**Background**

Job shops and press lines move castings, forgings and blanks of up to 130 kg between machines. Hoists are slow, and people shouldn't stand beside the tools. These shops need a floor-mounted six-axis industrial arm for grinding, machine tending and press loading. The maker is an iron-founding machine builder. It can't grind gear flanks or cut spiral bevel teeth, and has no moulds or dies for this product.

**Goals**

- Payload 130 kg; working radius 2,715 mm, from the first axis to the wrist centre.
- Wrist moments of 951, 951 and 490 N m on the fourth, fifth and sixth axes.
- Speeds of at least 80 deg/s on the three main axes, 140 on the next two and 200 on the last.
- Base swing of at least 300 degrees and wrist bend of ±100. The upper arm must pass its load over its own top where a cell is too narrow to swing.
- Repeatability 0.3 mm.
- 1.5 million full strokes of the lower arm before overhaul.

**Constraints**

- 150 a year.
- Mass up to 1,700 kg, for the customers' cranes.
- Base within 1.1 by 0.9 m of floor, cable plugs aside, on M20 anchors in concrete.
- Tool interface ISO 9409-1-160-6-M10.
- Three-phase 380 V from a separate cabinet with servo drives, 24 V supply and stop circuit.
- Compressed air and signals for the tool must reach the upper arm.
- Grinding dust, coolant splash, up to 40 °C.
- The load must stay up when power fails.
- If control fails, a main axis that runs into its end stop at full speed, loaded and at full reach, may spend replaceable pieces but not break the structure.
- The arm must know its position after two weeks switched off.

The designer's answer:

**What 130 kg means at each joint**

The load weighs 1,275 N. A wrist moment of 951 N m lets it hang 951 / 1,275 = 0.746 m from the wrist centre, and that is the case I size for. Stretched out, load and links together ask about 11.6 kN m of the shoulder and 4.6 of the elbow. Swinging at full reach, the arm has an inertia of about 3,000 kg m². At 100 deg/s that is ½ × 3,000 × 1.75² = 4.6 kJ for an end stop to absorb.

**A serial arm that can go over its own top**

The links are 335 mm from first axis to shoulder, 1,130 to the elbow, then 250 up and 1,225 along to the wrist centre. Stretched out they would reach 335 + 1,130 + √(250² + 1,225²) = 2,715 mm.

A parallel link would let the elbow's motor sit at the shoulder, but it nears a dead centre long before the upper arm has passed overhead. So the elbow has its own reducer and motor and turns from 80 degrees down to 185 up and over.

**Carrying the shoulder's 11.6 kN m**

The shoulder reducer is rated at 4.41 kN m, so it can't hold the arm alone. A counterweight giving 7.2 kN m on a 0.6 m lever would weigh 1.2 t and break the mass limit. I use a spring balancer on trunnions behind the shoulder. Three nested springs pull a crank pin on the lower arm. Fully forward they give about 27 kN on a lever of 0.27 m, or 7.2 kN m. With the arm upright, the line of pull passes close to the shoulder axis and does little.

The worst point between upright and fully forward leaves the drive 4.1 kN m with the load at the flange, and 4.7 with it 0.746 m out. Both are estimates. The motor holds 38 N m × 192.4 × 0.8 = 5.8 kN m.

The springs also limit the travel. At 90 degrees forward the outer one would be left 244 mm, about its solid length, so the shoulder stops at 75. Its wire then carries 8 × 13.2 kN × 235 / (π × 23³) = 650 MPa, or about 750 with the coil's curvature. That asks for hot-coiled, shot-peened and preset springs. The cheeks that hold the trunnions lean in under the pull, so the shell swings on spherical plain bearings.

**Keeping weight out of the wrist**

The elbow drive holds 38 × 159 × 0.8 = 4.83 kN m against 4.6. Two 14.5 kg motors in the wrist would add 29 × 9.81 × 1.25 = 0.36 kN m and use up that margin. All three wrist motors therefore stand at the back of the elbow and drive three concentric shafts through the forearm. The price is a coupled wrist: turning one axis also turns the trains beyond it, and the controller must compensate.

The outer tube drives a hollow reducer at the forearm's end. The middle tube drives a 22-tooth mitre pair into the bend reducer. The inner shaft reaches the tool reducer through two 13-tooth mitre pairs and a spur pair.

| Axis | Rated drive torque | Moment of the load |
|---|---|---|
| 4 | 1,176 N m | 951 |
| 5 | 1,137 N m | 951 |
| 6 | 600 N m | 490 |

With the hand's own weight, the fourth and fifth axes need about 1,000 N m.

**Backlash with gears we can cut**

The gears are case-hardening steel 16MnCr5, hobbed or, for the bevels, milled with straight teeth, then hardened. Their flanks stay unground, so each spur mesh needs 0.2 mm of backlash. I put every such mesh ahead of a reducer, which divides its error. On the first axis 0.2 / 121 / 35.61 rad makes 0.14 mm at a flange 2.94 m out. Shims set the bevels to 0.08 mm. Pilots that share a shaft are ground in line in one holding.

**Iron links and a wide foot**

At 150 a year, patterns for sand casting pay and moulds don't. Welded boxes would need jigs and stress relief, and couldn't easily take the lower arm's bow or the rooms for grease and cables. The large links are cored ductile iron. The lower arm's wall is 15 mm. The forearm tube, 172 by 148, sees 10.25 kN m / 226 cm³ = 45 MPa at the elbow drive's peak, and at most 170 kN × 0.205 m / 226 cm³ = 154 MPa when a stop's cup folds. Ductile iron yields from 250, so stiffness counts there rather than strength.

The foot is 756 mm square and bears on four corners. A peak effort at the shoulder tips the base with about 21 kN m, which pulls the furthest of the eight anchors with about 10 kN.

Shafts and pins are turned or sawn and then ground. Brackets and plates are laser cut. Motors, reducers, bearings, seals and connectors are bought.

**Stops that are spent instead of the arm**

Rubber alone can't take 4.6 kJ in the room beside a hub. Each end of the shoulder's and elbow's travel has a soft steel cup, 46 by 38 mm, faced with polyurethane. Its section of 528 mm² carries a drive's peak plus the weight, 72 kN, at 136 MPa. In a crash it folds and is replaced. The first axis has a hardened post in a soft steel bar that bends: the drive's peak puts 7,840 / 0.315 = 25 kN on it.

Spring-applied brakes in the motors hold the load. At the shoulder, 60 N m × 192.4 makes 11.5 kN m.

**Cables, air and memory**

Twelve motor cables, the tool's air hose and its signal cable form a bundle 45 mm across. It rises through the hollow first joint, whose end bushes are 64 wide, so it twists there instead of winding round the column. The elbow's share loops behind the shoulder and runs inside the lower arm. Five lined clamps take the pulls. No cable enters the wrist. Air and signals end at a bracket on the elbow.

A lithium cell keeps the encoders' turn counts. It sits on a board outside the rear plate under its own cover, so it can be changed with nothing live laid open.

**Building and servicing it**

1. The base gets its stop, first reducer and centre gear; turret, cable sleeve and motor follow.
2. The shoulder reducer and lower arm go on. The balancer is closed in a press and hung. Two jack screws hold back its springs while the crank pin slides in; set screws then close their threads.
3. Wrist, gear stack and forearm are built on the bench, joined to the elbow, and hoisted on as one upper arm.
4. The harness and rear plate come last.

For service, two set screws behind plugged ports in the elbow free the two inner shafts. Once its 24 flange screws are out, the wrist draws out with them.

**Check against the brief**

- **Payload:** not yet shown ahead of the robot with the load at the flange, as an estimate leaves the shoulder reducer only 7% in hand. At 0.746 m the shoulder reducer runs 7% over its rating at the worst point. Reaching back overhead it is missed: at the worst angle, with the lower arm about 35 degrees back, the springs take about 3.2 of some 8.1 kN m, which leaves the reducer 11% over its rating, or a quarter over with the load at 0.746 m. The reducer's life is shorter there, and the motor's 5.8 kN m is only 5% more than the load then asks, so its hold is to be tested. Rather than a larger balancer, the shoulder needs a reducer of much the same ratio, rated for at least 6.1 kN m, a tenth above 1.25 × 4.41 = 5.5; it will add weight and need new seats. The elbow drive has only 5% over its estimated 4.6 kN m: the upper arm must be weighed, and a stronger drive fitted if it asks more.
- **Working radius:** missed. With the shoulder stopped at 75 degrees the wrist centre reaches 2,677 mm, 38 short. The shoulder must stand 40 mm further forward on the turret, which makes 2,717; the balancer's place has to be worked out again with it.
- **Wrist moments:** met by the drives; tooth life with unground flanks is to be tested.
- **Speeds:** met. The slowest are the shoulder at 94 deg/s, the fourth axis at 163 and the last at 238.
- **Travel:** met, with 350 degrees of swing, ±115 of bend and the pass overhead. The controller must keep the upper arm off the balancer and the floor.
- **Repeatability and spring life:** to be tested. The springs are highly stressed: the outer one swings between 410 and 750 MPa, which must first be set against its wire's fatigue limit at 1.5 million strokes. The life of the shoulder's reducer, pin bearings and harness over those strokes is still to be worked out.
- **Mass:** to be weighed with the larger shoulder reducer. The design figure is 1,420 kg; the links add up to an estimated 1,525, which leaves 1,700 − 1,525 = 175 kg for what that reducer adds.
- **Floor space:** met, 954 by 762 mm.
- **Anchors, supply, air and signals:** met, with eight 24 mm holes for M20, contacts of 70 and 40 A for peaks of 51 and 22, and both tool lines at the elbow. A folding cup's 170 kN × 0.216 m = 37 kN m, the balancer's 7 and about 7 more from the arm's weight and jolt, 0.335 m ahead of the first axis, pull an anchor with about 24 kN; its type and depth must be chosen for that.
- **Tool flange:** met. Hole circle, threads and inner pilot fit, and the rim is turned to the standard's 200 mm; 210 would be 10 too wide.
- **Dust, coolant and heat:** missed at the 380 V contacts, and to be tested elsewhere. Joints and motors are sealed. Rubber gaskets, 1 mm thick, lie under the rear plate and the battery cover, where coolant would otherwise creep in. The base's pad under the rear plate must be milled flat, as rubber that thin can't make up for a raw casting. The balancer breathes through eight sintered filters, since open holes would draw grinding dust onto its springs, and set screws close its two jack threads. Coolant could still reach the 380 V contacts behind the plate from under the foot and down the open cable sleeve. They need a sealed housing inside the base; its room, and how the six motor cables leave it, have to be worked out.
- **Power failure:** met by the brakes, with 11.5 kN m against 5.5 at the shoulder, 60 N m × 159 = 9.5 against 4.6 at the elbow and 1.9 against 1.0 at the bend.
- **End stops:** not yet met, and to be tested. The folding force is only estimated and needs a drop test. Before that, cups and bar must be sized again for a motor that still drives: with the weight it pushes on with 72 kN, so a shoulder cup would have to fold by 4.6 kJ / (170 − 72) kN = 47 mm instead of 27, nearly its whole depth of 50. The elbow's stop lug, bent with about 240 MPa, needs a thicker section or a stronger iron than one that yields at 250.
- **Position memory:** to be tested. Two weeks at 0.3 mA take 0.1 Ah from the cell.

The model that follows doesn't yet have the larger shoulder reducer, the shoulder's new place, the housing for the contacts, the milling of the rear plate's pad, the newly sized cups and bar or the stronger stop lug at the elbow; all six come before its release.

design.py (build123d, millimetres) builds the pieces and their assembly, and ends with product, the parts list, where each made piece names the folder of its shop programs. Its other words: bodies: what moves as one, the first standing still; joins: how the copies of a body hold; joints: a tree, each at 0 in the pose drawn; loops: pins that close a linkage; couples: gears, screws, belts and cables; springs: their two ends; cables: drawn only; order: each copy with the way it comes from, and how far; show: about six seconds of the product at work; stands: false if it is held, hung or bolted down; mounted: what a wall, door or bench holds; yearly: how many are made in a year; spec: the ratings, loads, sizes and flows of such a product; drives: what moves each axis; tools: tool points with their payload; tolerances: datums, sizes and fits that matter, by piece. Part 1 of 5:

FILE: design.py
"""GSK six-axis industrial arm, 130 kg payload, 2,715 mm working radius."""
import math
from functools import cache
from typing import NamedTuple

from build123d import *


# ---------------------------------------------------------------- skeleton
SHOULDER_X, SHOULDER_Z = 335, 735
ARM_LENGTH = 1130
FOREARM_OFFSET, FOREARM_LENGTH, WRIST_LENGTH = 250, 1225, 265
ARM_LEAN, FOREARM_RISE = 29.7, 16.3
J1_RANGE, J2_RANGE, J3_RANGE = (-175, 175), (-60, 75), (-185, 80)
J4_RANGE, J5_RANGE, J6_RANGE = (-360, 360), (-115, 115), (-360, 360)
OVERRUN = 1  # degrees from the J2 and J3 limits to their buffers

ARM = Pos(SHOULDER_X, 0, SHOULDER_Z) * Rot(0, -ARM_LEAN, 0)
ELBOW = ARM * Pos(0, 0, ARM_LENGTH) * Rot(0, ARM_LEAN - FOREARM_RISE, 0)
WRIST_CENTRE = Pos(FOREARM_LENGTH, 0, FOREARM_OFFSET)
WRIST = ELBOW * WRIST_CENTRE

DRAFT = 1
LEAD_IN = 1  # chamfer at the mouth of every seat in a casting
PILOT_PLAY, MILLED_PLAY = 0.06, 0.2  # come off the spigot: one that is turned or ground, and one that is milled
SLIP_PLAY, MOTOR_PLAY = 0.05, 0.03  # keyed shafts in their hubs; a motor's spigot in its ground pilot, and its shaft in its pinion
BEARING_GRIP, FLOAT_PLAY = 0.012, 0.02  # of a bearing's ring, on its shaft (k5) or in its bore (M7); of a ring that slides, in its bore (H7) or on its shaft (g6)


def facing(x_dir, z_dir):
    """Places whose z looks out of a face that is turned that way."""
    return lambda x, y, z: Location(Plane((x, y, z), x_dir, z_dir))


up, down = facing((1, 0, 0), (0, 0, 1)), facing((1, 0, 0), (0, 0, -1))
near, far = facing((1, 0, 0), (0, -1, 0)), facing((1, 0, 0), (0, 1, 0))
fore, aft = facing((0, 1, 0), (1, 0, 0)), facing((0, 1, 0), (-1, 0, 0))
FLIP = Rot(180, 0, 0)


def polar(radius, angle):
    return radius * math.cos(math.radians(angle)), radius * math.sin(math.radians(angle))


def circle_of(diameter, angles, z=0):
    return [Pos(*polar(diameter / 2, angle), z) for angle in angles]


def evenly(count, first=0):
    return [first + 360 * k / count for k in range(count)]


def in_groups(groups, each, pitch, first):
    return [middle + pitch * (k - (each - 1) / 2) for middle in evenly(groups, first) for k in range(each)]


# ---------------------------------------------------------------- screws, holes and seats
# Set screws and the screws in gears go in with thread lock, which also seals them; screws that open into a grease room, with thread sealant.
# The faces of carriers, sleeves and the J5 cover are closed with flange sealant.
PITCH = {3: 0.5, 4: 0.7, 5: 0.8, 6: 1, 8: 1.25, 10: 1.5, 12: 1.75, 16: 2}
TAP_DRILL = {3: 2.5, 4: 3.3, 5: 4.2, 6: 5, 8: 6.8, 10: 8.5, 12: 10.2, 16: 14}
CLEARANCE = {3: 3.4, 4: 4.5, 5: 5.5, 6: 6.6, 8: 9, 10: 11, 12: 13.5, 16: 17.5}
HEAD = {3: 5.5, 4: 7, 5: 8.5, 6: 10, 8: 13, 10: 16, 12: 18, 16: 24}
HEX_KEY = {3: 2.5, 4: 3, 5: 4, 6: 5, 8: 6, 10: 8, 12: 10, 16: 14}
COUNTERBORE = {6: 11, 8: 15, 10: 18, 12: 20, 16: 26}
DRILL_POINT = 0.3  # height of a 118 degree point, in diameters
PLUG_THREAD, TAPER_PLUG_LENGTH, PLUG_SUNK = (10, 1), 8, 1.5  # DIN 906 taper plugs; each grease room is filled through one and vented through another
DOWEL, DOWEL_LAND, DOWEL_PLAY = (8, 20), 2, 0.2  # diamond pins: two lands clock a joint, and bear 0.3 of error in their distance from its pilot
MASTERING_HOLE = (6, 10)  # one on each side of every joint: a gauge pins the two at the joint's zero
FIXTURE_D = 6.8  # holes that hold a casting on the machine table


def half_section(points):
    return Face(Wire.make_polygon([(r, 0, z) for r, z in points]))


def revolved(points):
    return Solid.revolve(half_section(points), 360, Axis.Z)


def rod(diameter, z0, z1):
    return Solid.make_cylinder(diameter / 2, abs(z1 - z0), Plane((0, 0, min(z0, z1))))


def ring(bore, outside, z0, z1):
    return revolved([(bore / 2, z0), (outside / 2, z0), (outside / 2, z1), (bore / 2, z1)])


class Bore(NamedTuple):
    """Drilled holes. Each place lies at a mouth and looks out of it."""
    places: list
    d: float
    depth: float
    blind: bool = False
    tap: int = 0
    tap_depth: float = 0
    reamed: bool = False
    fine: float = 0  # the thread's pitch, where it is not the coarse one

    @property
    def drill(self):
        return self.d - (0.2 if self.d < 13 else 0.5) * self.reamed

    def cutters(self):
        side = [((self.tap or self.d) / 2, 0), ((self.tap or self.d) / 2, -self.depth)]
        if self.tap and self.blind:
            side = [side[0], (self.tap / 2, -self.tap_depth), (self.d / 2, -self.tap_depth), (self.d / 2, -self.depth)]
        elif self.reamed and self.blind:
            side += [(self.drill / 2, -self.depth)]
        hole = revolved([(0, 0), *side, (0, -self.depth - DRILL_POINT * self.drill * self.blind)])
        return [place * hole for place in self.places]


def tapped(places, size, depth, blind=False):
    return Bore(places, TAP_DRILL[size], depth + 2 * PITCH[size] * blind, blind, size, depth)


def fine_tapped(places, thread, depth):
    size, pitch = thread
    return Bore(places, size - pitch, depth, tap=size, tap_depth=depth, fine=pitch)


def ports(places, depth):
    return fine_tapped(places, PLUG_THREAD, depth)


def mastering(*places):
    return Bore(list(places), *MASTERING_HOLE, blind=True, reamed=True)


class Dowel(NamedTuple):
    """Clocks a piloted joint. It is pressed half-way into the face at its place, whose x looks away from the pilot, and slips into the mate."""
    place: Location

    def at(self, frame):
        return Dowel(frame * self.place)

    def tight(self):
        return Bore([self.place], DOWEL[0], DOWEL[1] / 2 + 1, blind=True, reamed=True)

    def slip(self):
        return self.tight()._replace(places=[self.place * FLIP], d=DOWEL[0] + DOWEL_PLAY)


class Seat(NamedTuple):
    """A machined face with stepped bores, (diameter, depth) from the widest down. Bores over 100 are milled round or ground, not bored."""
    at: Location
    steps: tuple = ()
    through: bool = False  # the last step opens into a room
    faced: bool = True
    island: float = 0  # a middle of this diameter stays as cast
    edge: float = LEAD_IN

    def chamfered(self, top, depth):
        return self.edge and (top == 0 or depth - top > 8)

    def outline(self):
        points, top = [], 0
        for d, depth in self.steps:
            points += [(d / 2 + self.edge, -top), (d / 2, -top - self.edge)] if self.chamfered(top, depth) else [(d / 2, -top)]
            points.append((d / 2, -depth))
            top = depth
        return [(self.island / 2, 0), *points, (self.island / 2, -top)]

    def cutters(self):
        return [self.at * revolved(self.outline())] if self.steps else []


class Groove(NamedTuple):
    """A ring groove: in a face for an O-ring, or in a bore for a circlip."""
    at: Location
    inner: float
    outer: float
    top: float
    bottom: float

    def cutters(self):
        return [self.at * rod(self.outer, -self.top, -self.bottom).cut(rod(self.inner, -self.top, -self.bottom))]


class Channel(NamedTuple):
    """A slot along x that runs out at both ends. Its place lies in the middle of its floor."""
    at: Location
    length: float
    width: float
    depth: float

    def cutters(self):
        return [self.at * Solid.make_box(self.length, self.width, self.depth, Plane((-self.length / 2, -self.width / 2, 0)))]


class Screws(NamedTuple):
    """ISO 4762 screws. Each place lies under a head; grip is what the head clamps, sunk its counterbore."""
    size: int
    length: int
    grip: float
    places: list
    sunk: float = 0

    def at(self, frame):
        return self._replace(places=[frame * place for place in self.places])

    def clear(self):
        return Bore(self.places, CLEARANCE[self.size], self.grip)

    def counterbores(self):
        return [Seat(place * Pos(0, 0, self.sunk), ((COUNTERBORE[self.size], self.sunk),), faced=False, edge=0) for place in self.places if self.sunk]

    def holes(self):
        return [self.clear(), *self.counterbores()]

    def threads(self, through=0):
        mouths = [place * Pos(0, 0, -self.grip) for place in self.places]
        return tapped(mouths, self.size, through or math.ceil(self.length - self.grip + 1.5 * PITCH[self.size]), not through)

    def copies(self, *frames):
        return [frame * place * make_screw(self.size, self.length) for frame in frames or [Location()] for place in self.places]


def cutters(features):
    return [solid for feature in features for solid in feature.cutters()]


def profile(outside, inside=(), edge=0.5):
    """Half section of a turned piece. Each side is its first z and then (diameter, up to z) rows; outer corners are chamfered."""
    def side(z, *rows):
        points = []
        for d, end in rows:
            points += [(d / 2, z), (d / 2, end)]
            z = end
        return points
    outer = side(*outside)
    corners = outer + (side(*inside) if inside else [(0, outer[0][1]), (0, outer[-1][1])])[::-1]
    points = []
    for before, here, after in zip(corners[-1:] + corners, corners, corners[1:] + corners[:1]):
        a, b = Vector(here) - Vector(before), Vector(after) - Vector(here)
        if here[0] and a.cross(b).Z > 0 and min(a.length, b.length) > 1.6 + edge:
            points += [tuple(Vector(here) - a.normalized() * edge)[:2], tuple(Vector(here) + b.normalized() * edge)[:2]]
        else:
            points.append(here)
    return points


def rounded(corners):
    """A flat outline from (x, y) or (x, y, corner radius)."""
    face = Face(Wire.make_polygon([c[:2] for c in corners]))
    face = face if face.normal_at().Z > 0 else -face
    for x, y, radius in (c for c in corners if len(c) == 3):
        face = face.fillet_2d(radius, [face.vertices().sort_by_distance((x, y, 0))[0]])
    return face


def slab(place, face, height, edge=0, back_edge=0, taper=0):
    """A face raised from its place, with rounded edges at its top and its back."""
    solid = Solid.extrude_taper(face, (0, 0, height), taper) if taper else Solid.extrude(face, (0, 0, height))
    for radius, end in ((edge, -1), (back_edge, 0)):
        if radius:
            solid = solid.fillet(radius, solid.edges().group_by(Axis.Z)[end])
    return place * solid


def disc(diameter, x=0, y=0):
    return Face(Wire.make_circle(diameter / 2, Plane((x, y, 0))))


def oblong(x0, x1, y0, y1, radius):
    return rounded([(x0, y0, radius), (x1, y0, radius), (x1, y1, radius), (x0, y1, radius)])


def slot(x0, x1, radius):
    ends = [Edge.make_three_point_arc((x, -way * radius), (x + way * radius, 0), (x, way * radius)) for x, way in ((x0, -1), (x1, 1))]
    return Face(Wire([ends[0], Edge.make_line(ends[0] @ 1, ends[1] @ 0), ends[1], Edge.make_line(ends[1] @ 1, ends[0] @ 0)]))


# ---------------------------------------------------------------- keys and gears
class Key(NamedTuple):
    """DIN 6885 parallel key, on the +x side of its shaft."""
    width: float
    height: float
    length: float
    sunk: float

    def top(self, shaft):
        return shaft / 2 - self.sunk + self.height

    def way(self, shaft, z0, z1):
        return Solid.make_box(self.top(shaft) + 0.2, self.width, z1 - z0, Plane((0, -self.width / 2, z0)))

    def place(self, shaft, z):
        return Location(Plane((shaft / 2 - self.sunk, 0, z), (0, 0, 1), (1, 0, 0)))

    def solid(self):
        half = (self.length - self.width) / 2
        return Solid.extrude(slot(-half, half, self.width / 2), (0, 0, self.height))


SMALL_KEY, TUBE_KEY = Key(5, 5, 20, 3), Key(8, 5, 32, 2.8)
WRIST_MOTOR_KEY, MAIN_MOTOR_KEY = Key(6, 6, 32, 3.5), Key(10, 8, 50, 5)
# Backlash comes off each tooth. A spur mesh has 0.2, so its centres may close by 0.27: the fits take 0.2 at most, and the rest is left for what hardening distorts.
# A bevel mesh is shimmed to 0.08. That leaves 1.1 arcmin at J6, 0.4 at J5, 0.27 at J4 and 0.17 at J1.
PRESSURE_ANGLE, SPUR_BACKLASH, BEVEL_BACKLASH = 20, 0.1, 0.04
SHIM = 0.5  # DIN 988, behind each bevel gear; its thickness is picked to set that gear's cone distance and backlash


def tooth_half_angle(module, teeth, radius, backlash):
    involute = lambda angle: math.tan(angle) - angle
    pitch_r = module * teeth / 2
    base_r = pitch_r * math.cos(math.radians(PRESSURE_ANGLE))
    return (math.pi * module / 2 - backlash) / (2 * pitch_r) + involute(math.radians(PRESSURE_ANGLE)) - involute(math.acos(min(base_r / radius, 1)))


class Spur(NamedTuple):
    module: float
    teeth: int
    z0: float
    z1: float

    @property
    def tip(self):
        return self.module * (self.teeth + 2)

    def gaps(self):
        root, tip = self.tip / 2 - 2.25 * self.module, self.tip / 2 + 0.2
        start = max(root, self.module * self.teeth / 2 * math.cos(math.radians(PRESSURE_ANGLE)))
        half = lambda r: 180 / self.teeth - math.degrees(tooth_half_angle(self.module, self.teeth, r, SPUR_BACKLASH))
        edges = []
        for way in (1, -1):
            edges.append(Edge.make_three_point_arc(*(polar(r, way * half(r)) for r in (start, (start + tip) / 2, tip))))
            if start > root:
                edges.append(Edge.make_line(polar(root, way * half(root)), polar(start, way * half(start))))
        edges += [Edge.make_line(polar(r, half(r)), polar(r, -half(r))) for r in (root, tip)]
        gap = Solid.extrude(Face(Wire(edges)), (0, 0, self.z1 - self.z0))
        return [Pos(0, 0, self.z0) * Rot(0, 0, angle) * gap for angle in evenly(self.teeth, 180 / self.teeth)]


class Mitre(NamedTuple):
    module: float
    teeth: int
    face: float

    @property
    def cone(self):
        return self.module * self.teeth / math.sqrt(2)

    @property
    def toe(self):
        return 1 - self.face / self.cone

    def on_back_cone(self, height, size=1):
        return (self.cone + height) * size / math.sqrt(2), (self.cone - height) * size / math.sqrt(2)

    def rim(self):
        """Half section of the toothed rim: toe root, toe tip, heel tip, heel root."""
        tip, root = self.module, -1.7 * self.module
        return [self.on_back_cone(root, self.toe), self.on_back_cone(tip, self.toe), self.on_back_cone(tip), self.on_back_cone(root)]

    def gap_edges(self):
        """Flank, full-round root and flank of the gap on +x, in the plane that touches the back cone."""
        virtual, normal = self.teeth * math.sqrt(2), Vector(1, 0, 1).normalized()
        half = lambda h: math.pi / virtual - tooth_half_angle(self.module, virtual, self.cone + h, BEVEL_BACKLASH)

        def point(height, way):
            r, z = self.on_back_cone(height)
            ray = Vector(*polar(r, math.degrees(way * half(height) * math.sqrt(2))), z)
            return ray * (self.cone / ray.dot(normal))
        heights = [self.module * k for k in (-0.8, -0.4, 0, 0.4, 0.8, 1.2)]
        flanks = [Edge.make_spline([point(h, way) for h in heights]) for way in (1, -1)]
        bottom = point(heights[0] - half(heights[0]) * (self.cone + heights[0]) * 0.9, 0)
        return flanks[0], Edge.make_three_point_arc(flanks[0] @ 0, bottom, flanks[1] @ 0), flanks[1]

    def gaps(self):
        left, root, right = self.gap_edges()
        over = Vector(1, 0, -1) * self.module
        mouth = Wire.make_polygon([left @ 1, left @ 1 + over, right @ 1 + over, right @ 1], close=False)
        wire = Wire([left, root, right, *mouth.edges()])
        gap = Solid.make_loft([wire.transform_geometry(Matrix([[k, 0, 0, 0], [0, k, 0, 0], [0, 0, k, 0], [0, 0, 0, 1]])) for k in (self.toe - 0.08, 1.06)], ruled=True)
        return [Rot(0, 0, angle) * gap for angle in evenly(self.teeth, 180 / self.teeth)]


def meshed(place, gear, mate_place, mate):
    """The place of a gear, turned about its axis until its teeth lie between those of its mate."""
    own, other = Plane(place), Plane(mate_place)
    spot = own.origin + own.z_dir + other.z_dir if isinstance(gear, Mitre) else (own.origin + other.origin) / 2
    angle, mate_angle = (math.degrees(math.atan2(p.Y, p.X)) for p in (own.to_local_coords(spot), other.to_local_coords(spot)))
    way = math.copysign(1, own.z_dir.cross(spot - own.origin).dot(other.z_dir.cross(spot - other.origin)))
    return place * Rot(0, 0, angle - (180 + way * mate_angle * mate.teeth) / gear.teeth)


class Hub(NamedTuple):
    """A keyed bore from z0 to z1, with a set screw opposite the key."""
    bore: float
    outer: float
    key: Key
    z0: float
    z1: float
    screw: int
    screw_z: float
    screw_length: int
    play: float = SLIP_PLAY

    def thread(self):
        mouth = Location(Plane((-self.outer / 2, 0, self.screw_z), (0, 0, 1), (-1, 0, 0)))
        return tapped([mouth], self.screw, (self.outer - self.bore) / 2 + 2)

    def cutters(self):
        return [self.key.way(self.bore, self.z0, self.z1), *self.thread().cutters()]

    def screw_place(self):
        top = -(self.bore - self.play) / 2 - self.screw_length
        return Location(Plane((top, 0, self.screw_z), (0, 0, 1), (-1, 0, 0)))


# ---------------------------------------------------------------- reducers: z = 0 is the case's seat, +z the output side
class Reducer(NamedTuple):
    """A unit with its own main bearings and output seal."""
    name: str
    ratio: float
    pilot: tuple  # diameter, length
    flange: tuple  # diameter, up to z
    body: tuple
    carrier: tuple
    input: tuple  # the input's outside and inside
    case_screws: Screws
    output_screws: Screws
    dowel_angles: tuple  # on the case's screw circle and on the carrier's
    grams: int
    tail: float = 0  # how far the case reaches behind its seat
    spigot: tuple = ()

    @property
    def ring(self):
        return round(self.pilot[0] - 2 * O_RING_GROOVE[1])

    @property
    def journal(self):
        return min(self.pilot[0] - (24 if self.tail else 16), self.carrier[0] - 8)

    @property
    def dowels(self):
        case, output = (math.hypot(*tuple(screws.places[0].position)[:2]) for screws in (self.case_screws, self.output_screws))
        return tuple(Dowel(Rot(0, 0, angle) * place) for angle, place in zip(self.dowel_angles, (down(case, 0, 0), up(output, 0, self.carrier[1]))))

    def case_holes(self, seat):
        return [self.case_screws.at(seat).threads(), self.dowels[0].at(seat).slip()]

    def output_dowel_hole(self, seat):
        return self.dowels[1].at(seat).slip()


INPUT_COLLAR = (10, 18)
O_RING_CORD, O_RING_GROOVE, FACE_GROOVE = 3, (4, 2.4), 4.2  # cord; width and depth of its groove; width in a face
J1_AT, J2_AT = up(0, 0, 325), near(SHOULDER_X, -130, SHOULDER_Z)
J3_AT, J4_AT = near(0, -132, 0), fore(880, 0, FOREARM_OFFSET)  # on the elbow
J5_AT, J6_AT = near(0, -104, 0), fore(190, 0, 0)  # about the wrist centre

J1 = Reducer("hollow cycloidal reducer RV-320C class, 35.61:1", 35.61, (400, 22), (458, 32), (458, 32), (400, 55), ((-90, (150, 61)), (-90, (110, 61))),
             Screws(12, 50, 32, circle_of(432, evenly(24, 7.5), 32)),
             Screws(16, 70, 46, circle_of(310, [22.5, 37.5, 135, 146.25, 157.5, *(187.5 + 15 * k for k in range(9))], 101), 2), (0, 172.5), 79500, tail=95)
J2 = Reducer("cycloidal reducer RV-450E class, 192.4:1", 192.4, (325, 22), (370, 42), (320, 120), (300, 132), ((-168, (56, 105)), (-168, (35, -94), (0, 105))),
             Screws(12, 60, 42, circle_of(345, evenly(24, 7.5), 42)),
             Screws(12, 50, 30, circle_of(234, in_groups(3, 9, 12, 90), 162) + circle_of(176, in_groups(3, 3, 20, 90), 162)), (0, 150), 66400)
J3 = Reducer("cycloidal reducer RV-500N class, 159:1", 159, (272, 22), (325, 42), (272, 118), (266, 130), ((-52, (56, 105)), (-52, (35, 23), (0, 105))),
             Screws(12, 50, 29, circle_of(298, evenly(16, 11.25), 29), 13),
             Screws(12, 65, 47, circle_of(238, in_groups(3, 6, 13, 90), 177) + circle_of(180, in_groups(3, 2, 20, 90), 177)), (0, 150), 57200)
J4 = Reducer("hollow cycloidal reducer RV-120C class, 36.75:1, with centre seal", 36.75, (205, 17), (256, 42), (256, 42), (208, 78), ((-50, (72, 70)), (-50, (50, 30), (42, 70))),
             Screws(8, 55, 42, circle_of(232, in_groups(4, 6, 10, 45), 42)),
             Screws(10, 50, 32, circle_of(186, in_groups(3, 8, 12, 180), 110), 2), (90, 120), 19500, spigot=(140, 83))
J5 = Reducer("cycloidal reducer RV-125N class, 41:1", 41, (180, 8), (222, 25), (180, 81), (156, 93), ((-66, (22 - SLIP_PLAY, -22), (40, 70)), ()),
             Screws(8, 40, 25, circle_of(202, evenly(16, 11.25), 25)),
             Screws(8, 25, 9, circle_of(130, in_groups(3, 5, 15, 86), 102) + circle_of(94, in_groups(3, 2, 44, 86), 102), 9), (0, 146), 13900)
J6 = Reducer("cycloidal reducer RV-60N class, 41:1", 41, (170, 18), (226, 18), (186, 50), (140, 57), ((-48, (17 - SLIP_PLAY, -20), (30, 40)), ()),
             Screws(8, 25, 9, circle_of(205, evenly(16, 11.25), 9), 9),
             Screws(8, 25, 9, circle_of(120, in_groups(3, 4, 17, 30), 66), 9), (0, 90), 9800)
J2_ON_ARM = near(0, J2_AT.position.Y, 0)
J3_ON_ARM = near(0, J3_AT.position.Y, ARM_LENGTH)
J4_ON_WRIST = WRIST_CENTRE.inverse() * J4_AT
CENTRE_GEAR_SCREWS = Screws(6, 25, 15, circle_of(134, evenly(8), 76), 7)  # on the J1 input


# ---------------------------------------------------------------- servo motors: z = 0 is the flange, +z the shaft
class Motor(NamedTuple):
    name: str
    frame: float
    length: float
    notch: float  # the corners are cut back to this, for the screws
    cap: tuple  # width, length
    spigot: float
    shaft: tuple  # diameter, length
    key: Key
    rotor: tuple  # diameter, length
    screws: Screws
    power: tuple  # its socket's thread, and place across the end cap
    grams: int


MAIN_MOTOR = Motor("AC servo motor 175 frame, 380 V, 38 N m, 3000 rpm, 24 A, with shaft seal, 24 V brake 60 N m and absolute encoder", 175, 335, 58, (110, 50), 114.3,
                   (35, 79), MAIN_MOTOR_KEY, (100, 235), Screws(12, 40, 20, circle_of(200, evenly(4, 45), 20)).at(FLIP), (40, -22), 35000)
WRIST_MOTOR = Motor("AC servo motor 130 frame, 380 V, 15 N m, 3000 rpm, 10 A, with shaft seal, 24 V brake 20 N m and absolute encoder", 130, 235, 42, (90, 48), 110,
                    (22, 57), WRIST_MOTOR_KEY, (72, 150), Screws(8, 35, 14, circle_of(145, evenly(4, 45), 14)).at(FLIP), (23, -20), 14500)
MOTOR_SPIGOT_LENGTH, MOTOR_RING_GAP, MOTOR_RING_CORD = 4, 2, 2.5  # an O-ring lies between the spigot and the floor of its seat
SOCKET_LENGTH, PLUG_LENGTH = 12, 34
ENCODER_SOCKET = (17, 20)  # thread; place across the end cap


def socket_place(motor, socket):
    return fore(motor.cap[0] / 2, socket[1], -motor.length - motor.cap[1] / 2)


def motor_seat(place, motor, passage, depth):
    return Seat(place * FLIP, ((motor.spigot, MOTOR_SPIGOT_LENGTH + MOTOR_RING_GAP), (passage, depth)), through=True)


def motor_ring(motor):
    return math.floor(motor.spigot - 2 * MOTOR_RING_CORD), MOTOR_RING_CORD


# ---------------------------------------------------------------- base
FOOT_HALF, FOOT_HEIGHT = 378, 40
FOOT_PADS_FROM, FOOT_RELIEF = 190, 8  # it stands on its four corners
BASE_HEIGHT, BASE_ARM_HALF, BASE_NOTCH = 242, 203, 286
BASE_WALL, BASE_DECK, BASE_RIB = 16, 20, 14
BOX_BACK, BOX_FRONT, BOX_HALF, BOX_HEIGHT = -526, -310, 248, 285
BOX_SHOULDER = (-426, -382)
NECK_D, NECK_CORE = 458, 408
WELL_D, WELL_FLOOR, WELL_SEAL = 456, (206, 222), (85, 100, 9)  # the floor that closes J1's grease room, and its seal on the cable sleeve
NAME_PLATE_AT, NAME_PLATE = near(-8, -FOOT_HALF - 1, 101), (128, 108, 1.5)
NAME_PLATE_SCREWS = Screws(3, 8, NAME_PLATE[2], [Pos(x, y, NAME_PLATE[2]) for x in (-58, 58) for y in (-48, 48)])
ANCHOR_D, ANCHORS, LEVELLERS, LOCATOR_D, LOCATORS = 24, (335, 250), 338, 20, 290  # floor holes
PANEL_AT, PANEL, PANEL_WINDOW = aft(BOX_BACK - 2, 0, 145), (420, 200, 4), (360, 164)
PLATE_GASKET_T = 1  # under the connector plate, and under the battery cover
PANEL_SCREWS = Screws(6, 16, PANEL[2] + PLATE_GASKET_T, [Pos(x, y, PANEL[2]) for x in (-195, -65, 65, 195) for y in (-90, 90)]).at(PANEL_AT)
BRACKET_T, BRACKET_WIDTH, BRACKET_FOOT, BRACKET_EYE = 5, 90, 45, 66  # harness brackets
BRACKET_SCREWS = Screws(8, 20, BRACKET_T, [Pos(27, y, BRACKET_T) for y in (-20, 20)])
BASE_BRACKET_AT, BASE_BRACKET_REACH = down(-285, 0, WELL_FLOOR[0]), 100
CLAMP = (86, 17)  # split clamps: side and thickness
TRUNK_LINING, ARM_LINING = (44, 58), (35, 49)  # bore and outside: they squeeze the 45.4 bundle in base and turret, and the 36.1 that is left of it along the arm
CLAMP_SCREWS = Screws(6, 25, CLAMP[1], circle_of(92, (45, 225), CLAMP[1]))


class StopPin(NamedTuple):
    """A hardened pin that is pressed in, with a polyurethane bush under its head."""
    d: float
    shank: float
    bush: float
    head: float

    @property
    def ground(self):
        return self.d + 0.05

    def section(self):
        return profile((-self.shank, (self.ground, BUSH_LENGTH), (self.head, BUSH_LENGTH + STOP_PIN_HEAD)), edge=1)


BUSH_LENGTH, STOP_PIN_HEAD = 36, 4
J1_PIN = StopPin(25, 36, 36, 33)
# The stop block is a soft steel bar, held between two cheeks of the base. It stands the drive's peak, 25 kN at its pin; struck at full speed and reach
# it bends at about 80 kN and takes up the 4.6 kJ within 60 mm, and is then replaced.
STOP_BLOCK_AT, STOP_BLOCK = up(-400, 0, BOX_HEIGHT + 3), (-72, 108, 35, 37)  # from x, to x, half width of its head, height
STOP_BAR, STOP_HEAD_FROM, STOP_CHEEKS = 46, 66, (-70, -5, 63, 34)  # width of the bar; the cheeks' from x, to x, half width, height
STOP_BLOCK_SCREWS = Screws(16, 70, STOP_BLOCK[3], [Pos(x, 0, STOP_BLOCK[3]) for x in (-55, -27)])
J1_PIN_AT = Pos(85, 0, STOP_BLOCK[3])
EARTH_Z, EARTH_WASHER = 262, (8.4, 16, 1.6)
EARTH_AT = aft(BOX_BACK + EARTH_Z * math.tan(math.radians(DRAFT)), -150, EARTH_Z) * Rot(DRAFT, 0, 0)
EARTH_SCREW = Screws(8, 16, EARTH_WASHER[2], [Pos(0, 0, EARTH_WASHER[2])]).at(EARTH_AT)
QUARTERS = [(1, 1), (-1, 1), (-1, -1), (1, -1)]
FEET = {f"foot {k}": Seat(down(x * LOCATORS, y * LOCATORS, 0)) for k, (x, y) in enumerate(QUARTERS, 1)}
BASE_SEATS = {**FEET, "neck": Seat(J1_AT, ((J1.pilot[0], 30),), through=True),
              "well": Seat(up(0, 0, WELL_FLOOR[1]), (WELL_SEAL[1:], (92, WELL_FLOOR[1] - WELL_FLOOR[0])), through=True, faced=False),
              "stop": Channel(STOP_BLOCK_AT * Pos(sum(STOP_CHEEKS[:2]) / 2, 0, 0), STOP_CHEEKS[1] - STOP_CHEEKS[0] + 2, STOP_BAR + MILLED_PLAY, STOP_CHEEKS[3])}
BASE_FIXTURES = Bore([J1_AT * place for place in circle_of(432, evenly(4, 45))], FIXTURE_D, J1_AT.position.Z - WELL_FLOOR[0])
BASE_LEVELLERS = tapped([up(x * LEVELLERS, y * LEVELLERS, FOOT_HEIGHT) for x, y in QUARTERS], 16, FOOT_HEIGHT)
WELL_GREASE = ports([Rot(0, 0, 30) * far(0, NECK_D / 2 + 1.5, 262)], 30)
BASE_HOLES = [Bore([up(x * a, y * b, FOOT_HEIGHT) for x, y in QUARTERS for a, b in (ANCHORS, ANCHORS[::-1])], ANCHOR_D, FOOT_HEIGHT), BASE_LEVELLERS,
              Bore([up(way * LOCATORS, way * LOCATORS, FOOT_HEIGHT) for way in (1, -1)], LOCATOR_D, FOOT_HEIGHT, reamed=True),
              *J1.case_holes(J1_AT), STOP_BLOCK_SCREWS.at(STOP_BLOCK_AT).threads(38), PANEL_SCREWS.threads(), EARTH_SCREW.threads(),
              NAME_PLATE_SCREWS.at(NAME_PLATE_AT).threads(), BRACKET_SCREWS.at(BASE_BRACKET_AT).threads(), WELL_GREASE, mastering(far(0, NECK_D / 2 + 1, 280))]


def base_plan(inset):
    quarter = [(FOOT_HALF - inset, BASE_ARM_HALF - inset), (BASE_NOTCH - inset * 0.4, BASE_ARM_HALF - inset),
               (BASE_ARM_HALF - inset, BASE_NOTCH - inset * 0.4), (BASE_ARM_HALF - inset, FOOT_HALF - inset)]
    return rounded([(x * a, y * b, 14) for x, y in QUARTERS for a, b in quarter[::x * y]])


def box_plan(inset):
    half = [(BOX_FRONT - inset, BASE_ARM_HALF - inset - 1), (BOX_SHOULDER[1] - inset * 0.4, BASE_ARM_HALF - inset - 1),
            (BOX_SHOULDER[0] - inset * 0.4, BOX_HALF - inset), (BOX_BACK + inset * 1.3, BOX_HALF - inset)]
    return rounded([(x, y, 16) for x, y in half] + [(x, -y, 16) for x, y in half[::-1]])


def name_plate_outline(margin=0):
    x, y = NAME_PLATE[0] / 2 + margin, NAME_PLATE[1] / 2 + margin
    return oblong(-x, x, -y, y, 4 + margin)


@cache
def base_room():
    with BuildPart() as room:
        add(slab(up(0, 0, 0), base_plan(BASE_WALL), BASE_HEIGHT - BASE_DECK, 8, taper=DRAFT))
        add(slab(up(0, 0, 0), box_plan(BASE_WALL), BOX_HEIGHT - 35, 8, taper=DRAFT))
        rib = slab(near(0, BASE_RIB / 2, 0), rounded([(NECK_CORE / 2 + 8, 230), (NECK_CORE / 2 + 8, 180, 20), (400, 20), (400, 230)]), BASE_RIB, 4, 4)
        add([Rot(0, 0, angle) * rib for angle in (-20, 20, 70, 110, 250, 290)], mode=Mode.SUBTRACT)  # ribs under the neck
        add([slab(up(0, 0, WELL_FLOOR[0]), disc(WELL_D), 30, back_edge=4), slab(BASE_BRACKET_AT * FLIP, oblong(-8, 80, -36, 36, 8), 30)], mode=Mode.SUBTRACT)
        add(Rot(90, 0, 0) * Solid.revolve(rounded([(0, WELL_FLOOR[1]), (NECK_CORE / 2, WELL_FLOOR[1], 5), (NECK_CORE / 2, 292), (NECK_CORE / 2 - 12, 304), (0, 304)]), 360, Axis.Y))
        add(slab(PANEL_AT * FLIP, oblong(-PANEL_WINDOW[0] / 2, PANEL_WINDOW[0] / 2, -PANEL_WINDOW[1] / 2, PANEL_WINDOW[1] / 2, 15), 40))
    return room.part


@cache
def base_casting():
    neck_r, neck_top = NECK_D / 2, J1_AT.position.Z
    with BuildPart() as base:
        add(slab(up(0, 0, 0), oblong(-FOOT_HALF, FOOT_HALF, -FOOT_HALF, FOOT_HALF, 20), FOOT_HEIGHT, taper=DRAFT))
        add(slab(up(0, 0, 0), base_plan(0), BASE_HEIGHT, 8, taper=DRAFT))
        add(slab(up(0, 0, 0), box_plan(0), BOX_HEIGHT, 8, taper=DRAFT))
        add(slab(up(0, 0, BASE_HEIGHT - 5), disc(NECK_D + 3), neck_top - BASE_HEIGHT + 5, taper=DRAFT))
        fillet(base.edges().filter_by(GeomType.CIRCLE).filter_by(lambda e: abs(e.radius - neck_r) < 3 and e.center().Z < BASE_HEIGHT + 1), 12)
        add(slab(up(0, 0, BASE_HEIGHT - 5), oblong(neck_r - 10, neck_r + 16, -22, 22, 6), neck_top - BASE_HEIGHT - 3, 3, taper=DRAFT))
        add(slab(STOP_BLOCK_AT * Pos(0, 0, -6), oblong(*STOP_CHEEKS[:2], -STOP_CHEEKS[2], STOP_CHEEKS[2], 8), STOP_CHEEKS[3] + 6, 3, taper=DRAFT))
        add(slab(NAME_PLATE_AT * FLIP, name_plate_outline(2), 9))
        add(slab(PANEL_AT * Pos(0, 0, -PLATE_GASKET_T) * FLIP, oblong(-PANEL[0] / 2, PANEL[0] / 2, -PANEL[1] / 2, PANEL[1] / 2, 10), 12))
        add(base_room(), mode=Mode.SUBTRACT)
        add([Rot(0, 0, angle) * slab(up(0, 0, 0), oblong(-600, 600, -FOOT_PADS_FROM, FOOT_PADS_FROM, 1), FOOT_RELIEF, taper=10) for angle in (0, 90)], mode=Mode.SUBTRACT)
        add(slab(up(0, 0, 0), oblong(-600, -FOOT_HALF, -600, 600, 1), FOOT_RELIEF), mode=Mode.SUBTRACT)
    return base.part


def machined(casting, seats, holes):
    with BuildPart() as part:
        add(casting)
        add(cutters(seats.values()), mode=Mode.SUBTRACT)
        add(cutters(holes), mode=Mode.SUBTRACT)
    return part.part


def make_base():
    return machined(base_casting(), BASE_SEATS, [*BASE_HOLES, BASE_FIXTURES])


def make_name_plate():
    with BuildPart() as plate:
        extrude(name_plate_outline(), NAME_PLATE[2])
        add(NAME_PLATE_SCREWS.clear().cutters(), mode=Mode.SUBTRACT)
    return plate.part


STOP_BLOCK_SIDE = [(STOP_BLOCK[0], STOP_BAR / 2, 4), (STOP_HEAD_FROM - 14, STOP_BAR / 2, 20), (STOP_HEAD_FROM, STOP_BLOCK[2], 12), (*STOP_BLOCK[1:3], 12)]
STOP_BLOCK_PLAN = rounded([(x, -y, r) for x, y, r in STOP_BLOCK_SIDE] + STOP_BLOCK_SIDE[::-1])
STOP_BLOCK_HOLES = [STOP_BLOCK_SCREWS.clear(), Bore([J1_PIN_AT], J1_PIN.d, STOP_BLOCK[3], reamed=True)]


def make_stop_block():
    with BuildPart() as block:
        extrude(STOP_BLOCK_PLAN, STOP_BLOCK[3])
        add(cutters(STOP_BLOCK_HOLES), mode=Mode.SUBTRACT)
    return block.part


# ---------------------------------------------------------------- crush buffers of J2 and J3: z looks from the lug to what the buffer meets
# A soft steel cup, pressed onto a foot and faced with polyurethane. It stands a drive's peak and the weight together, 72 kN, and yields from 120 kN.
# Struck at full speed and reach it folds at about 170 kN, takes up J2's 4.6 kJ within 27 mm and J3's 2 kJ within 12, and is then replaced.
CUP_D, CUP_BORE, CUP_DEPTH, CUP_END = 46, 38, 50, 8
CUP_FOOT_T, CUP_SPIGOT, BUFFER_PAD = 4, (CUP_BORE + 0.035, 5), (40, 6)
CUP_TOP = CUP_FOOT_T + CUP_DEPTH + CUP_END
CUP_FOOT_SCREW = Screws(10, 25, CUP_FOOT_T + CUP_SPIGOT[1], [Pos(0, 0, CUP_FOOT_T + CUP_SPIGOT[1])])
CUP_FOOT = profile((0, (CUP_D, CUP_FOOT_T), (CUP_SPIGOT[0], CUP_FOOT_SCREW.grip)))
CRUSH_CUP = profile((CUP_FOOT_T, (CUP_D, CUP_TOP)), (CUP_FOOT_T, (CUP_BORE, CUP_TOP - CUP_END), (0, CUP_TOP)))
HALF_STROKE, STOP_LUG_HALF, STOP_SEAT, STOP_LUG_FLARE = 16, 30, (48, 3), 6  # the seat's diameter, and its height on the lug


class Stop(NamedTuple):
    """A lug on the lower arm's inner face, with a buffer on each side that stands square to what it meets at half its stroke."""
    joint_z: float
    radius: float
    y: float
    tips: tuple  # the angles at which the two buffers are met

    @property
    def lead(self):
        return math.degrees(math.atan(HALF_STROKE / (self.radius - BUFFER_PAD[0] / 2)))

    @property
    def seats(self):
        behind = HALF_STROKE - CUP_TOP - BUFFER_PAD[1]
        return [Pos(0, 0, self.joint_z) * Rot(0, way * self.lead - tip, 0) * looking(self.radius, self.y, way * behind) for tip, way, looking in zip(self.tips, (-1, 1), (down, up))]

    def corners(self):
        return [(seat * Pos(way * side * STOP_LUG_HALF, 0, -STOP_SEAT[1])).position for seat, way in zip(self.seats, (1, -1)) for side in (-1, 1)]

    def lug(self, root):
        """From the arm's face at that y, with its flared root and its two seats."""
        outline, top = rounded([(corner.X, corner.Z, 5) for corner in self.corners()]), self.y + STOP_SEAT[0] / 2 + 2
        return [slab(near(0, top, 0), outline, top - root, back_edge=2), slab(near(0, root + STOP_LUG_FLARE, 0), outline, STOP_LUG_FLARE, taper=-45),
                *(slab(seat * FLIP, disc(STOP_SEAT[0]), STOP_SEAT[1] + 1) for seat in self.seats)]

    def backing(self, root, depth):
        """Inside the arm: it ties the lug to the hub's wall."""
        half = (self.corners()[1] - self.corners()[2]).length / 2 + 10
        middle = Pos(0, 0, self.joint_z) * Rot(0, -sum(self.tips) / 2, 0)
        return slab(middle * near(0, root, 0), oblong(self.radius / 2, self.radius + STOP_LUG_HALF + 10, -half, half, 20), depth, 10)


def make_crush_cup():
    return turned(CRUSH_CUP)


def make_cup_foot():
    return turned(CUP_FOOT, CUP_FOOT_SCREW.clear())


# ---------------------------------------------------------------- turret
DISC_D, DISC_Z = 575, (358, 382, 389)  # underside; foot of what stands on it; top
FLOOR_D, FLOOR_TOP = 530, 426
TURRET_FLOOR = up(0, 0, FLOOR_TOP)
BALANCER_Y, TRUNNION_X, CHEEK_GAP, CHEEK_BOSS = -160, -480, 169, 46
NEAR_CHEEK, FAR_WALL, FAR_WALL_WINDOW = (-373, -337), (17, 45), (-145, 95, 690)
CHEEK_R, CHEEK_HEEL_R = 68, 40
CHEEK_UNDERSIDE = [(-275, DISC_Z[1], 70), (-455, 607, 200)]
CHEEK_BACK = [(75, DISC_Z[1]), (75, FLOOR_TOP), (22, FLOOR_TOP, 70), (-80, 590, 150)]
CHEEK_PADS = [(-266, 514), (-123, 514)]
BOSS_D, BOSS_BACK, BOSS_ROOM_D = 390, 47, 300
PEDESTAL_X, PEDESTAL_FACE, APRON_FACE, PEDESTAL_WALL, PEDESTAL_EDGE_R = 95, -105, -170, 22, 16
PEDESTAL_FRONT, APRON_FRONT = [(350, DISC_Z[1]), (496, 634)], [(346, DISC_Z[1]), (405, 519, 150), (497, 587, 60)]
PEDESTAL_BACK = [(222, DISC_Z[1], 20), (BOSS_BACK - 4, 628)]  # y, z
PEDESTAL_ROOM = [(PEDESTAL_X + PEDESTAL_WALL, FLOOR_TOP), (347, FLOOR_TOP, 10), (464, 624), (170, 691), (PEDESTAL_X + PEDESTAL_WALL, 575, 78)]  # it follows both walls up to the boss
PEDESTAL_ROOM_TIP_R = 6
HORN_ANGLE, HORN_R = -26, (197, 232)
REAR_HORN_ANGLE, REAR_HORN_R, REAR_HORN_SPAN = 164.5, 228, 40
J2_STOP = Stop(0, 216, -156, (HORN_ANGLE + J2_RANGE[1] + OVERRUN, REAR_HORN_ANGLE + J2_RANGE[0] - OVERRUN))
LUG_AT, LUG_R, LUG_HOLE = (385, 942), 40, 24
CAP_AT, CAP_D, CAP_SEAT = near(308, APRON_FACE, 459), 106, 70
J1_GEAR, J1_PINION, J1_POCKET_D = Spur(2, 121, 58, 83), Spur(2, 29, 82, 112), 70
# The pinion runs in a bearing of its own, right behind its teeth, whose outer ring floats in the turret. Of the 2.4 kN on the teeth at peak torque
# that makes 3.1 kN on the bearing and about 50 N m on the motor's shaft, of the 160 that a 175 frame allows
PINION_BEARING = (50, 80, 16)
PINION_BEARING_Z, PINION_SEAT_D, PINION_SEAT_END = J1_PINION.z0 - PINION_BEARING[2], PINION_BEARING[1] + FLOAT_PLAY, J1_PINION.z0 + 1
J1_POCKET = [(0, 30), (43, 30), (43, PINION_BEARING_Z - 5), (37, PINION_BEARING_Z + 1), (37, PINION_SEAT_END), (43, PINION_SEAT_END), (43, 95),
             (J1_POCKET_D / 2, 103), (J1_POCKET_D / 2, 125), (0, 125)]  # cored; its first cone leads the bearing in
J1_BEARING, J1_FACE_RING = (90, 115, 13), 378  # carries the centre gear on the cable sleeve; the O-ring's groove over the carrier
J1_MOTOR_AT = down(0, J1_GEAR.module * (J1_GEAR.teeth + J1_PINION.teeth) / 2, 495)
J2_MOTOR_AT = near(SHOULDER_X, BOSS_BACK, SHOULDER_Z) * Rot(0, 0, 180)
SLEEVE_D, SLEEVE_BORE, SLEEVE_FLANGE, SLEEVE_LENGTH, SLEEVE_SEAL, SLEEVE_SEAL_Z = 92, 76, (120, 8), 226, (90, 110, 12), 47
SLEEVE_SCREWS = Screws(6, 16, SLEEVE_FLANGE[1], circle_of(107, evenly(4, 45), SLEEVE_FLANGE[1]))
DOG_AT, DOG_HEIGHT, DOG_DOWEL = down(0, 0, DISC_Z[0]), 28, (16, 50)  # two dowels take the blow
DOG_SCREWS = Screws(12, 35, DOG_HEIGHT - 13, [Pos(262, y, DOG_HEIGHT - 13) for y in (-16, 16)], 13)
DOG_DOWELS = Bore([Pos(262, y, DOG_HEIGHT) for y in (-40, 40)], DOG_DOWEL[0], DOG_HEIGHT, reamed=True)
DOG_SIDE = [(240, 56, 6), (289, 56, 6), (295, 8, 18), (358, 8, 3)]
DOG_PLAN = rounded([(x, -y, r) for x, y, r in DOG_SIDE] + DOG_SIDE[::-1])
TRUNNIONS = [near(TRUNNION_X, BALANCER_Y - CHEEK_GAP - CHEEK_BOSS, SHOULDER_Z), far(TRUNNION_X, BALANCER_Y + CHEEK_GAP + CHEEK_BOSS, SHOULDER_Z)]
TRUNNION_CAP, TRUNNION_SEAT, JOURNAL_D = (136, 12), 60, 40
TRUNNION_SCREWS = Screws(6, 20, 5.5, circle_of(110, evenly(6, 30), 5.5), 6.5)
TURRET_BRACKET_AT, TURRET_BRACKET_REACH = near(60, FAR_WALL[0], 790) * Rot(0, 0, -90), 58
J1_GREASE = [ports([up(-70, -70, FLOOR_TOP - 4)], 10), ports([aft(-70, J1_MOTOR_AT.position.Y, 446)], 37)]

J2_GREASE = ports([far(SHOULDER_X + x, BOSS_BACK - 3, SHOULDER_Z + z) for x, z in (polar(130, -35), polar(130, 60))], 29)
J2_MASTERING = Rot(0, 10, 0)  # about the joint's axis, from straight ahead
TURRET_SEATS = {
    "skirt": Seat(DOG_AT),
    "J1": Seat(down(0, 0, 374), ((J1.carrier[0], 6),), faced=False),
    "O-ring": Groove(J1_AT * down(0, 0, J1.carrier[1]), J1_FACE_RING, J1_FACE_RING + 2 * FACE_GROOVE, 0, O_RING_GROOVE[1]),
    "sleeve": Seat(down(0, 0, FLOOR_TOP - 14), ((SLEEVE_D, 14),), through=True, faced=False, edge=0),
    "sleeve pad": Seat(TURRET_FLOOR),
    "J1 motor": motor_seat(J1_MOTOR_AT, MAIN_MOTOR, PINION_BEARING[1] + 4, 30),
    "J1 pinion": Seat(J1_MOTOR_AT * down(0, 0, PINION_BEARING_Z - 3), ((PINION_SEAT_D, PINION_SEAT_END - PINION_BEARING_Z + 3),), through=True, faced=False, edge=0),
    "J2": Seat(J2_AT, ((J2.pilot[0], 25),)),
    "J2 motor": motor_seat(J2_MOTOR_AT, MAIN_MOTOR, 74, 32),
    "cap": Seat(CAP_AT, ((CAP_SEAT, 22),), through=True, faced=False),
    "near trunnion": Seat(TRUNNIONS[0], ((TRUNNION_SEAT, CHEEK_BOSS),), through=True),
    "far trunnion": Seat(TRUNNIONS[1], ((TRUNNION_SEAT, CHEEK_BOSS),), through=True)}
TURRET_SCREWS = J1.output_screws.at(J1_AT)
TURRET_FIXTURES = Bore(circle_of(436, (120, 135, 150, 195, 225, 255, 280, 305), FLOOR_TOP - 4), FIXTURE_D, 48)
TURRET_HOLES = [J1.output_dowel_hole(J1_AT), SLEEVE_SCREWS.at(TURRET_FLOOR).threads(14), DOG_SCREWS.at(DOG_AT).threads(),
                Bore([DOG_AT * place * Pos(0, 0, -DOG_HEIGHT) for place in DOG_DOWELS.places], DOG_DOWEL[0], DOG_DOWEL[1] - DOG_HEIGHT + 2, blind=True, reamed=True),
                MAIN_MOTOR.screws.at(J1_MOTOR_AT).threads(25), MAIN_MOTOR.screws.at(J2_MOTOR_AT).threads(32), *J2.case_holes(J2_AT),
                *(TRUNNION_SCREWS.at(place).threads() for place in TRUNNIONS), BRACKET_SCREWS.at(TURRET_BRACKET_AT).threads(FAR_WALL[1] - FAR_WALL[0]), *J1_GREASE, J2_GREASE,
                mastering(far(0, DISC_D / 2 + 2, 372), Pos(SHOULDER_X, 0, SHOULDER_Z) * J2_MASTERING * fore(BOSS_D / 2, -60, 0))]


def cheek_outline(front):
    """A cheek: round at the trunnion, its underside sloping down to the floor."""
    def touch(point, way):
        reach = Vector(point[0] - TRUNNION_X, point[1] - SHOULDER_Z)
        angle = math.degrees(math.atan2(reach.Y, reach.X) + way * math.acos(CHEEK_R / reach.length))
        return tuple(Vector(TRUNNION_X, SHOULDER_Z) + Vector(polar(CHEEK_R, angle)))[:2]
    plate = rounded([*front, touch(front[-1], 1), (TRUNNION_X, SHOULDER_Z), touch(CHEEK_UNDERSIDE[-1], -1), *CHEEK_UNDERSIDE[::-1]])
    return plate.fuse(disc(2 * CHEEK_R, TRUNNION_X, SHOULDER_Z)).clean().face()


@cache
def turret_casting():
    about_j2 = lambda r, angle: tuple(Vector(SHOULDER_X, SHOULDER_Z) + Vector(polar(r, angle)))[:2]
    bottom, boss_front = DISC_Z[1], J2_AT.position.Y + 4
    with BuildPart() as turret:
        # floor
        add(slab(up(0, 0, DISC_Z[0]), disc(DISC_D), DISC_Z[2] - DISC_Z[0], 6))
        add(slab(up(0, 0, bottom), disc(FLOOR_D), FLOOR_TOP - bottom - 4, 8, taper=DRAFT))
        add(slab(up(0, 0, bottom), rounded([(-262, NEAR_CHEEK[1] - 5), (30, NEAR_CHEEK[1] - 5), (70, -240), (-100, FAR_WALL[0] + 5), (-262, FAR_WALL[0] + 5)]), FLOOR_TOP - bottom - 4))
        add(slab(Rot(0, 0, -60) * up(0, 0, bottom), oblong(230, 280, -62, 62, 8), FLOOR_TOP - bottom - 2, 6))
        add(slab(near(0, DISC_D / 2 + 2, 0), oblong(-36, 36, DISC_Z[0] + 1, FLOOR_TOP - 1, 5), 40, back_edge=2))  # a pad to lie on while the shoulder is bored
        add(slab(TURRET_FLOOR * Pos(0, 0, -6), disc(SLEEVE_FLANGE[0] + 2), 6))
        # cheeks
        heel = rounded([(NEAR_CHEEK[0] - 0.5, bottom - 0.5, CHEEK_HEEL_R), (0, bottom - 0.5), (0, 900), (NEAR_CHEEK[0] - 0.5, 900)])
        add(slab(near(0, NEAR_CHEEK[1], 0), cheek_outline(CHEEK_BACK), NEAR_CHEEK[1] - NEAR_CHEEK[0], 14, 6) & slab(fore(-600, 0, 0), heel, 800))
        add([slab(near(x, NEAR_CHEEK[0] + 2, z), oblong(-17, 17, -44, 44, 16), 8, 3) for x, z in CHEEK_PADS])
        wall = cheek_outline([(SHOULDER_X, bottom), (SHOULDER_X, 915), (-130, 790, 600)])
        wall = wall.cut(rounded([(FAR_WALL_WINDOW[0], 300), (FAR_WALL_WINDOW[1], 300), (*FAR_WALL_WINDOW[1:], 50), (-60, FAR_WALL_WINDOW[2], 50), (FAR_WALL_WINDOW[0], 470, 200)])).face()
        add(slab(near(0, FAR_WALL[1], 0), wall, FAR_WALL[1] - FAR_WALL[0], 6, 6))
        add([slab(place * Pos(0, 0, -CHEEK_BOSS), disc(2 * CHEEK_R - 8), CHEEK_BOSS) for place in TRUNNIONS])
        # pedestal, apron, the two stop horns, shoulder boss and lifting lug
        side = rounded([(PEDESTAL_X, bottom), *PEDESTAL_FRONT, (SHOULDER_X, SHOULDER_Z), (150, 700), (PEDESTAL_X, 580, 100)])
        back = rounded([(PEDESTAL_FACE, bottom), *PEDESTAL_BACK, (BOSS_BACK - 4, 800), (PEDESTAL_FACE, 800)])
        pedestal = (slab(near(0, 300, 0), side, 500) & slab(fore(0, 0, 0), back, 600)).solid()
        add(pedestal.fillet(PEDESTAL_EDGE_R, pedestal.edges().filter_by(lambda e: e.bounding_box().max.Y > 100 and e.bounding_box().size.Z > 1)))
        apron = rounded([(205, bottom), *APRON_FRONT, (*about_j2(HORN_R[1], HORN_ANGLE), 6), about_j2(120, HORN_ANGLE), (260, 600), (260, 461, 40), (205, 441, 8)])
        horn = rounded([about_j2(180, REAR_HORN_ANGLE), (*about_j2(REAR_HORN_R, REAR_HORN_ANGLE), 6), (*about_j2(REAR_HORN_R, REAR_HORN_ANGLE + REAR_HORN_SPAN / 2), 30),
                        about_j2(180, REAR_HORN_ANGLE + REAR_HORN_SPAN)])
        flange_room = near(SHOULDER_X, boss_front, SHOULDER_Z) * rod(2 * HORN_R[0], 0, 60)
        add([slab(near(0, back, 0), outline, back - APRON_FACE, 5).cut(flange_room) for outline, back in ((apron, PEDESTAL_FACE + 5), (horn, PEDESTAL_FACE + 25))])
        add(slab(near(SHOULDER_X, BOSS_BACK - 3, SHOULDER_Z), disc(BOSS_D), BOSS_BACK - 3 - boss_front, 6, 20))
        add(slab(J2_AT * Pos(0, 0, -6), disc(J2.flange[0] + 2), 6))
        add(slab(J2_MOTOR_AT, oblong(-92, 92, -92, 92, 12), 6))
        lug = rounded([(LUG_AT[0] - 75, 880), (LUG_AT[0] + LUG_R + 8, 860), (LUG_AT[0] + LUG_R, LUG_AT[1] + LUG_R, LUG_R - 4), (LUG_AT[0] - LUG_R + 6, LUG_AT[1] + LUG_R, LUG_R - 4)])
        add(slab(near(0, 5, 0), lug.cut(disc(LUG_HOLE, *LUG_AT)).face(), 30, 5, 5))
        add(slab(J1_MOTOR_AT, disc(140), J1_MOTOR_AT.position.Z - FLOOR_TOP + 8))
        add(slab(J1_MOTOR_AT, oblong(-88, 88, -88, 88, 12), 25, 5))
        # cored rooms
        add(slab(J2_AT * FLIP, disc(BOSS_ROOM_D), BOSS_BACK - 32 - J2_AT.position.Y, 12), mode=Mode.SUBTRACT)
        add(slab(DOG_AT * FLIP, disc(472), 16, 3), mode=Mode.SUBTRACT)
        add(slab(up(0, 0, 370), disc(J1_GEAR.tip + 14), FLOOR_TOP - 14 - 370, 3), mode=Mode.SUBTRACT)
        add(J1_MOTOR_AT * revolved(J1_POCKET), mode=Mode.SUBTRACT)
        pocket = rounded(PEDESTAL_ROOM).cut(disc(BOSS_D - 30, SHOULDER_X, SHOULDER_Z)).face()
        pocket = pocket.fillet_2d(PEDESTAL_ROOM_TIP_R, [pocket.vertices().sort_by(axis)[-1] for axis in (Axis.X, Axis.Y)])
        room_front, room_back = PEDESTAL_FACE + PEDESTAL_WALL, PEDESTAL_BACK[1][0] - PEDESTAL_WALL
        width = rounded([(room_front, 400), (185, 400), (room_back, 620), (room_back, SHOULDER_Z), (room_front, SHOULDER_Z)])
        add(slab(near(0, 200, 0), pocket, 400) & slab(fore(0, 0, 0), width, 500), mode=Mode.SUBTRACT)
        add(slab(CAP_AT * Pos(0, 0, -95), disc(CAP_SEAT + 6), 73), mode=Mode.SUBTRACT)
        add([slab(fore(PEDESTAL_X - 1, 0, 0), oblong(-60, 0, 450, 560, 20), PEDESTAL_WALL + 5),
             *(slab(place, disc(30), 260) for place in TURRET_SCREWS.places[:2])], mode=Mode.SUBTRACT)  # a window, and wells down to the front screws
        add([slab(place * Pos(0, 0, -6), disc(34), 6 + TURRET_SCREWS.sunk) for place in TURRET_SCREWS.places])  # bosses for the spot faces
    return turret.part


def make_turret():
    return machined(turret_casting(), TURRET_SEATS, [*TURRET_SCREWS.holes(), *TURRET_HOLES, TURRET_FIXTURES])


def make_stop_dog():
    with BuildPart() as dog:
        extrude(DOG_PLAN, DOG_HEIGHT)
        add(cutters([*DOG_SCREWS.holes(), DOG_DOWELS]), mode=Mode.SUBTRACT)
    return dog.part


def turned(section, *features, teeth=None):
    with BuildPart() as part:
        revolve(half_section(section), Axis.Z)
        if features:
            add(cutters(features), mode=Mode.SUBTRACT)
        if teeth:
            add(teeth.gaps(), mode=Mode.SUBTRACT)
    return part.part


def make_j1_stop_pin():
    return turned(J1_PIN.section())


TURRET_CAP = profile((-18, (CAP_SEAT + 0.08, 0), (CAP_D, 5)), (-18, (CAP_SEAT - 10, 0), (0, 5)), 1)
# The sleeve slides into the centre gear's bearing: the pinion's force stands still on that inner ring, so only the outer one is pressed
SLEEVE_LANDS = [(WELL_SEAL[0] - PILOT_PLAY, -62), (J1_BEARING[0] - FLOAT_PLAY, -14), (SLEEVE_D - PILOT_PLAY, 0)]
CABLE_SLEEVE = profile((-SLEEVE_LENGTH, *SLEEVE_LANDS, SLEEVE_FLANGE), (-SLEEVE_LENGTH, (SLEEVE_BORE, SLEEVE_FLANGE[1])))
J1_BEARING_Z, J1_BEARING_SEAT = J1_GEAR.z1 - J1_BEARING[2], J1_BEARING[1] - BEARING_GRIP
CENTRE_GEAR = profile((J1_GEAR.z0, (J1_GEAR.tip, J1_GEAR.z1)), (J1_GEAR.z0, J1.input[0][-1], (106, J1_BEARING_Z), (J1_BEARING_SEAT, J1_GEAR.z1)))
J1_PINION_HUB = Hub(35, PINION_BEARING[0] - 1, MAIN_MOTOR_KEY, 14, J1_PINION.z1, 8, 35, 10, MOTOR_PLAY)
J1_PINION_SECTION = profile((J1_PINION_HUB.z0, (J1_PINION_HUB.outer, PINION_BEARING_Z), (PINION_BEARING[0] + BEARING_GRIP, J1_PINION.z0), (J1_PINION.tip, J1_PINION.z1)),
                            (J1_PINION_HUB.z0, (J1_PINION_HUB.bore, J1_PINION.z1)))


def make_turret_cap():
    return turned(TURRET_CAP)


def make_cable_sleeve():
    return turned(CABLE_SLEEVE, SLEEVE_SCREWS.clear())


def make_centre_gear():
    return turned(CENTRE_GEAR, *CENTRE_GEAR_SCREWS.holes(), teeth=J1_GEAR)


def make_j1_pinion():
    return turned(J1_PINION_SECTION, J1_PINION_HUB, teeth=J1_PINION)


# ---------------------------------------------------------------- lower arm: z from J2 to J3, x forward
ARM_HUB_R, ARM_FRONT_R, ARM_REAR_R = (181, 150), 2800, 1800
ARM_INNER, ARM_STEP = -195, (-255, 875, 915)  # inner face; the face at J3, and the ramp up to it
ARM_CROWN, ARM_CROWN_R, ARM_EDGE_R = -455, 2930, 26
ARM_WALL = 15
ARM_RECESS_D, ARM_LEDGE_D, ARM_LEDGE, ARM_LEDGE_CHORD = (326, 266), 282, 28, 164
ARM_PADS, ARM_PAD_D = [(147, 250), (-61, 250), (149, 915), (-56, 915)], 60
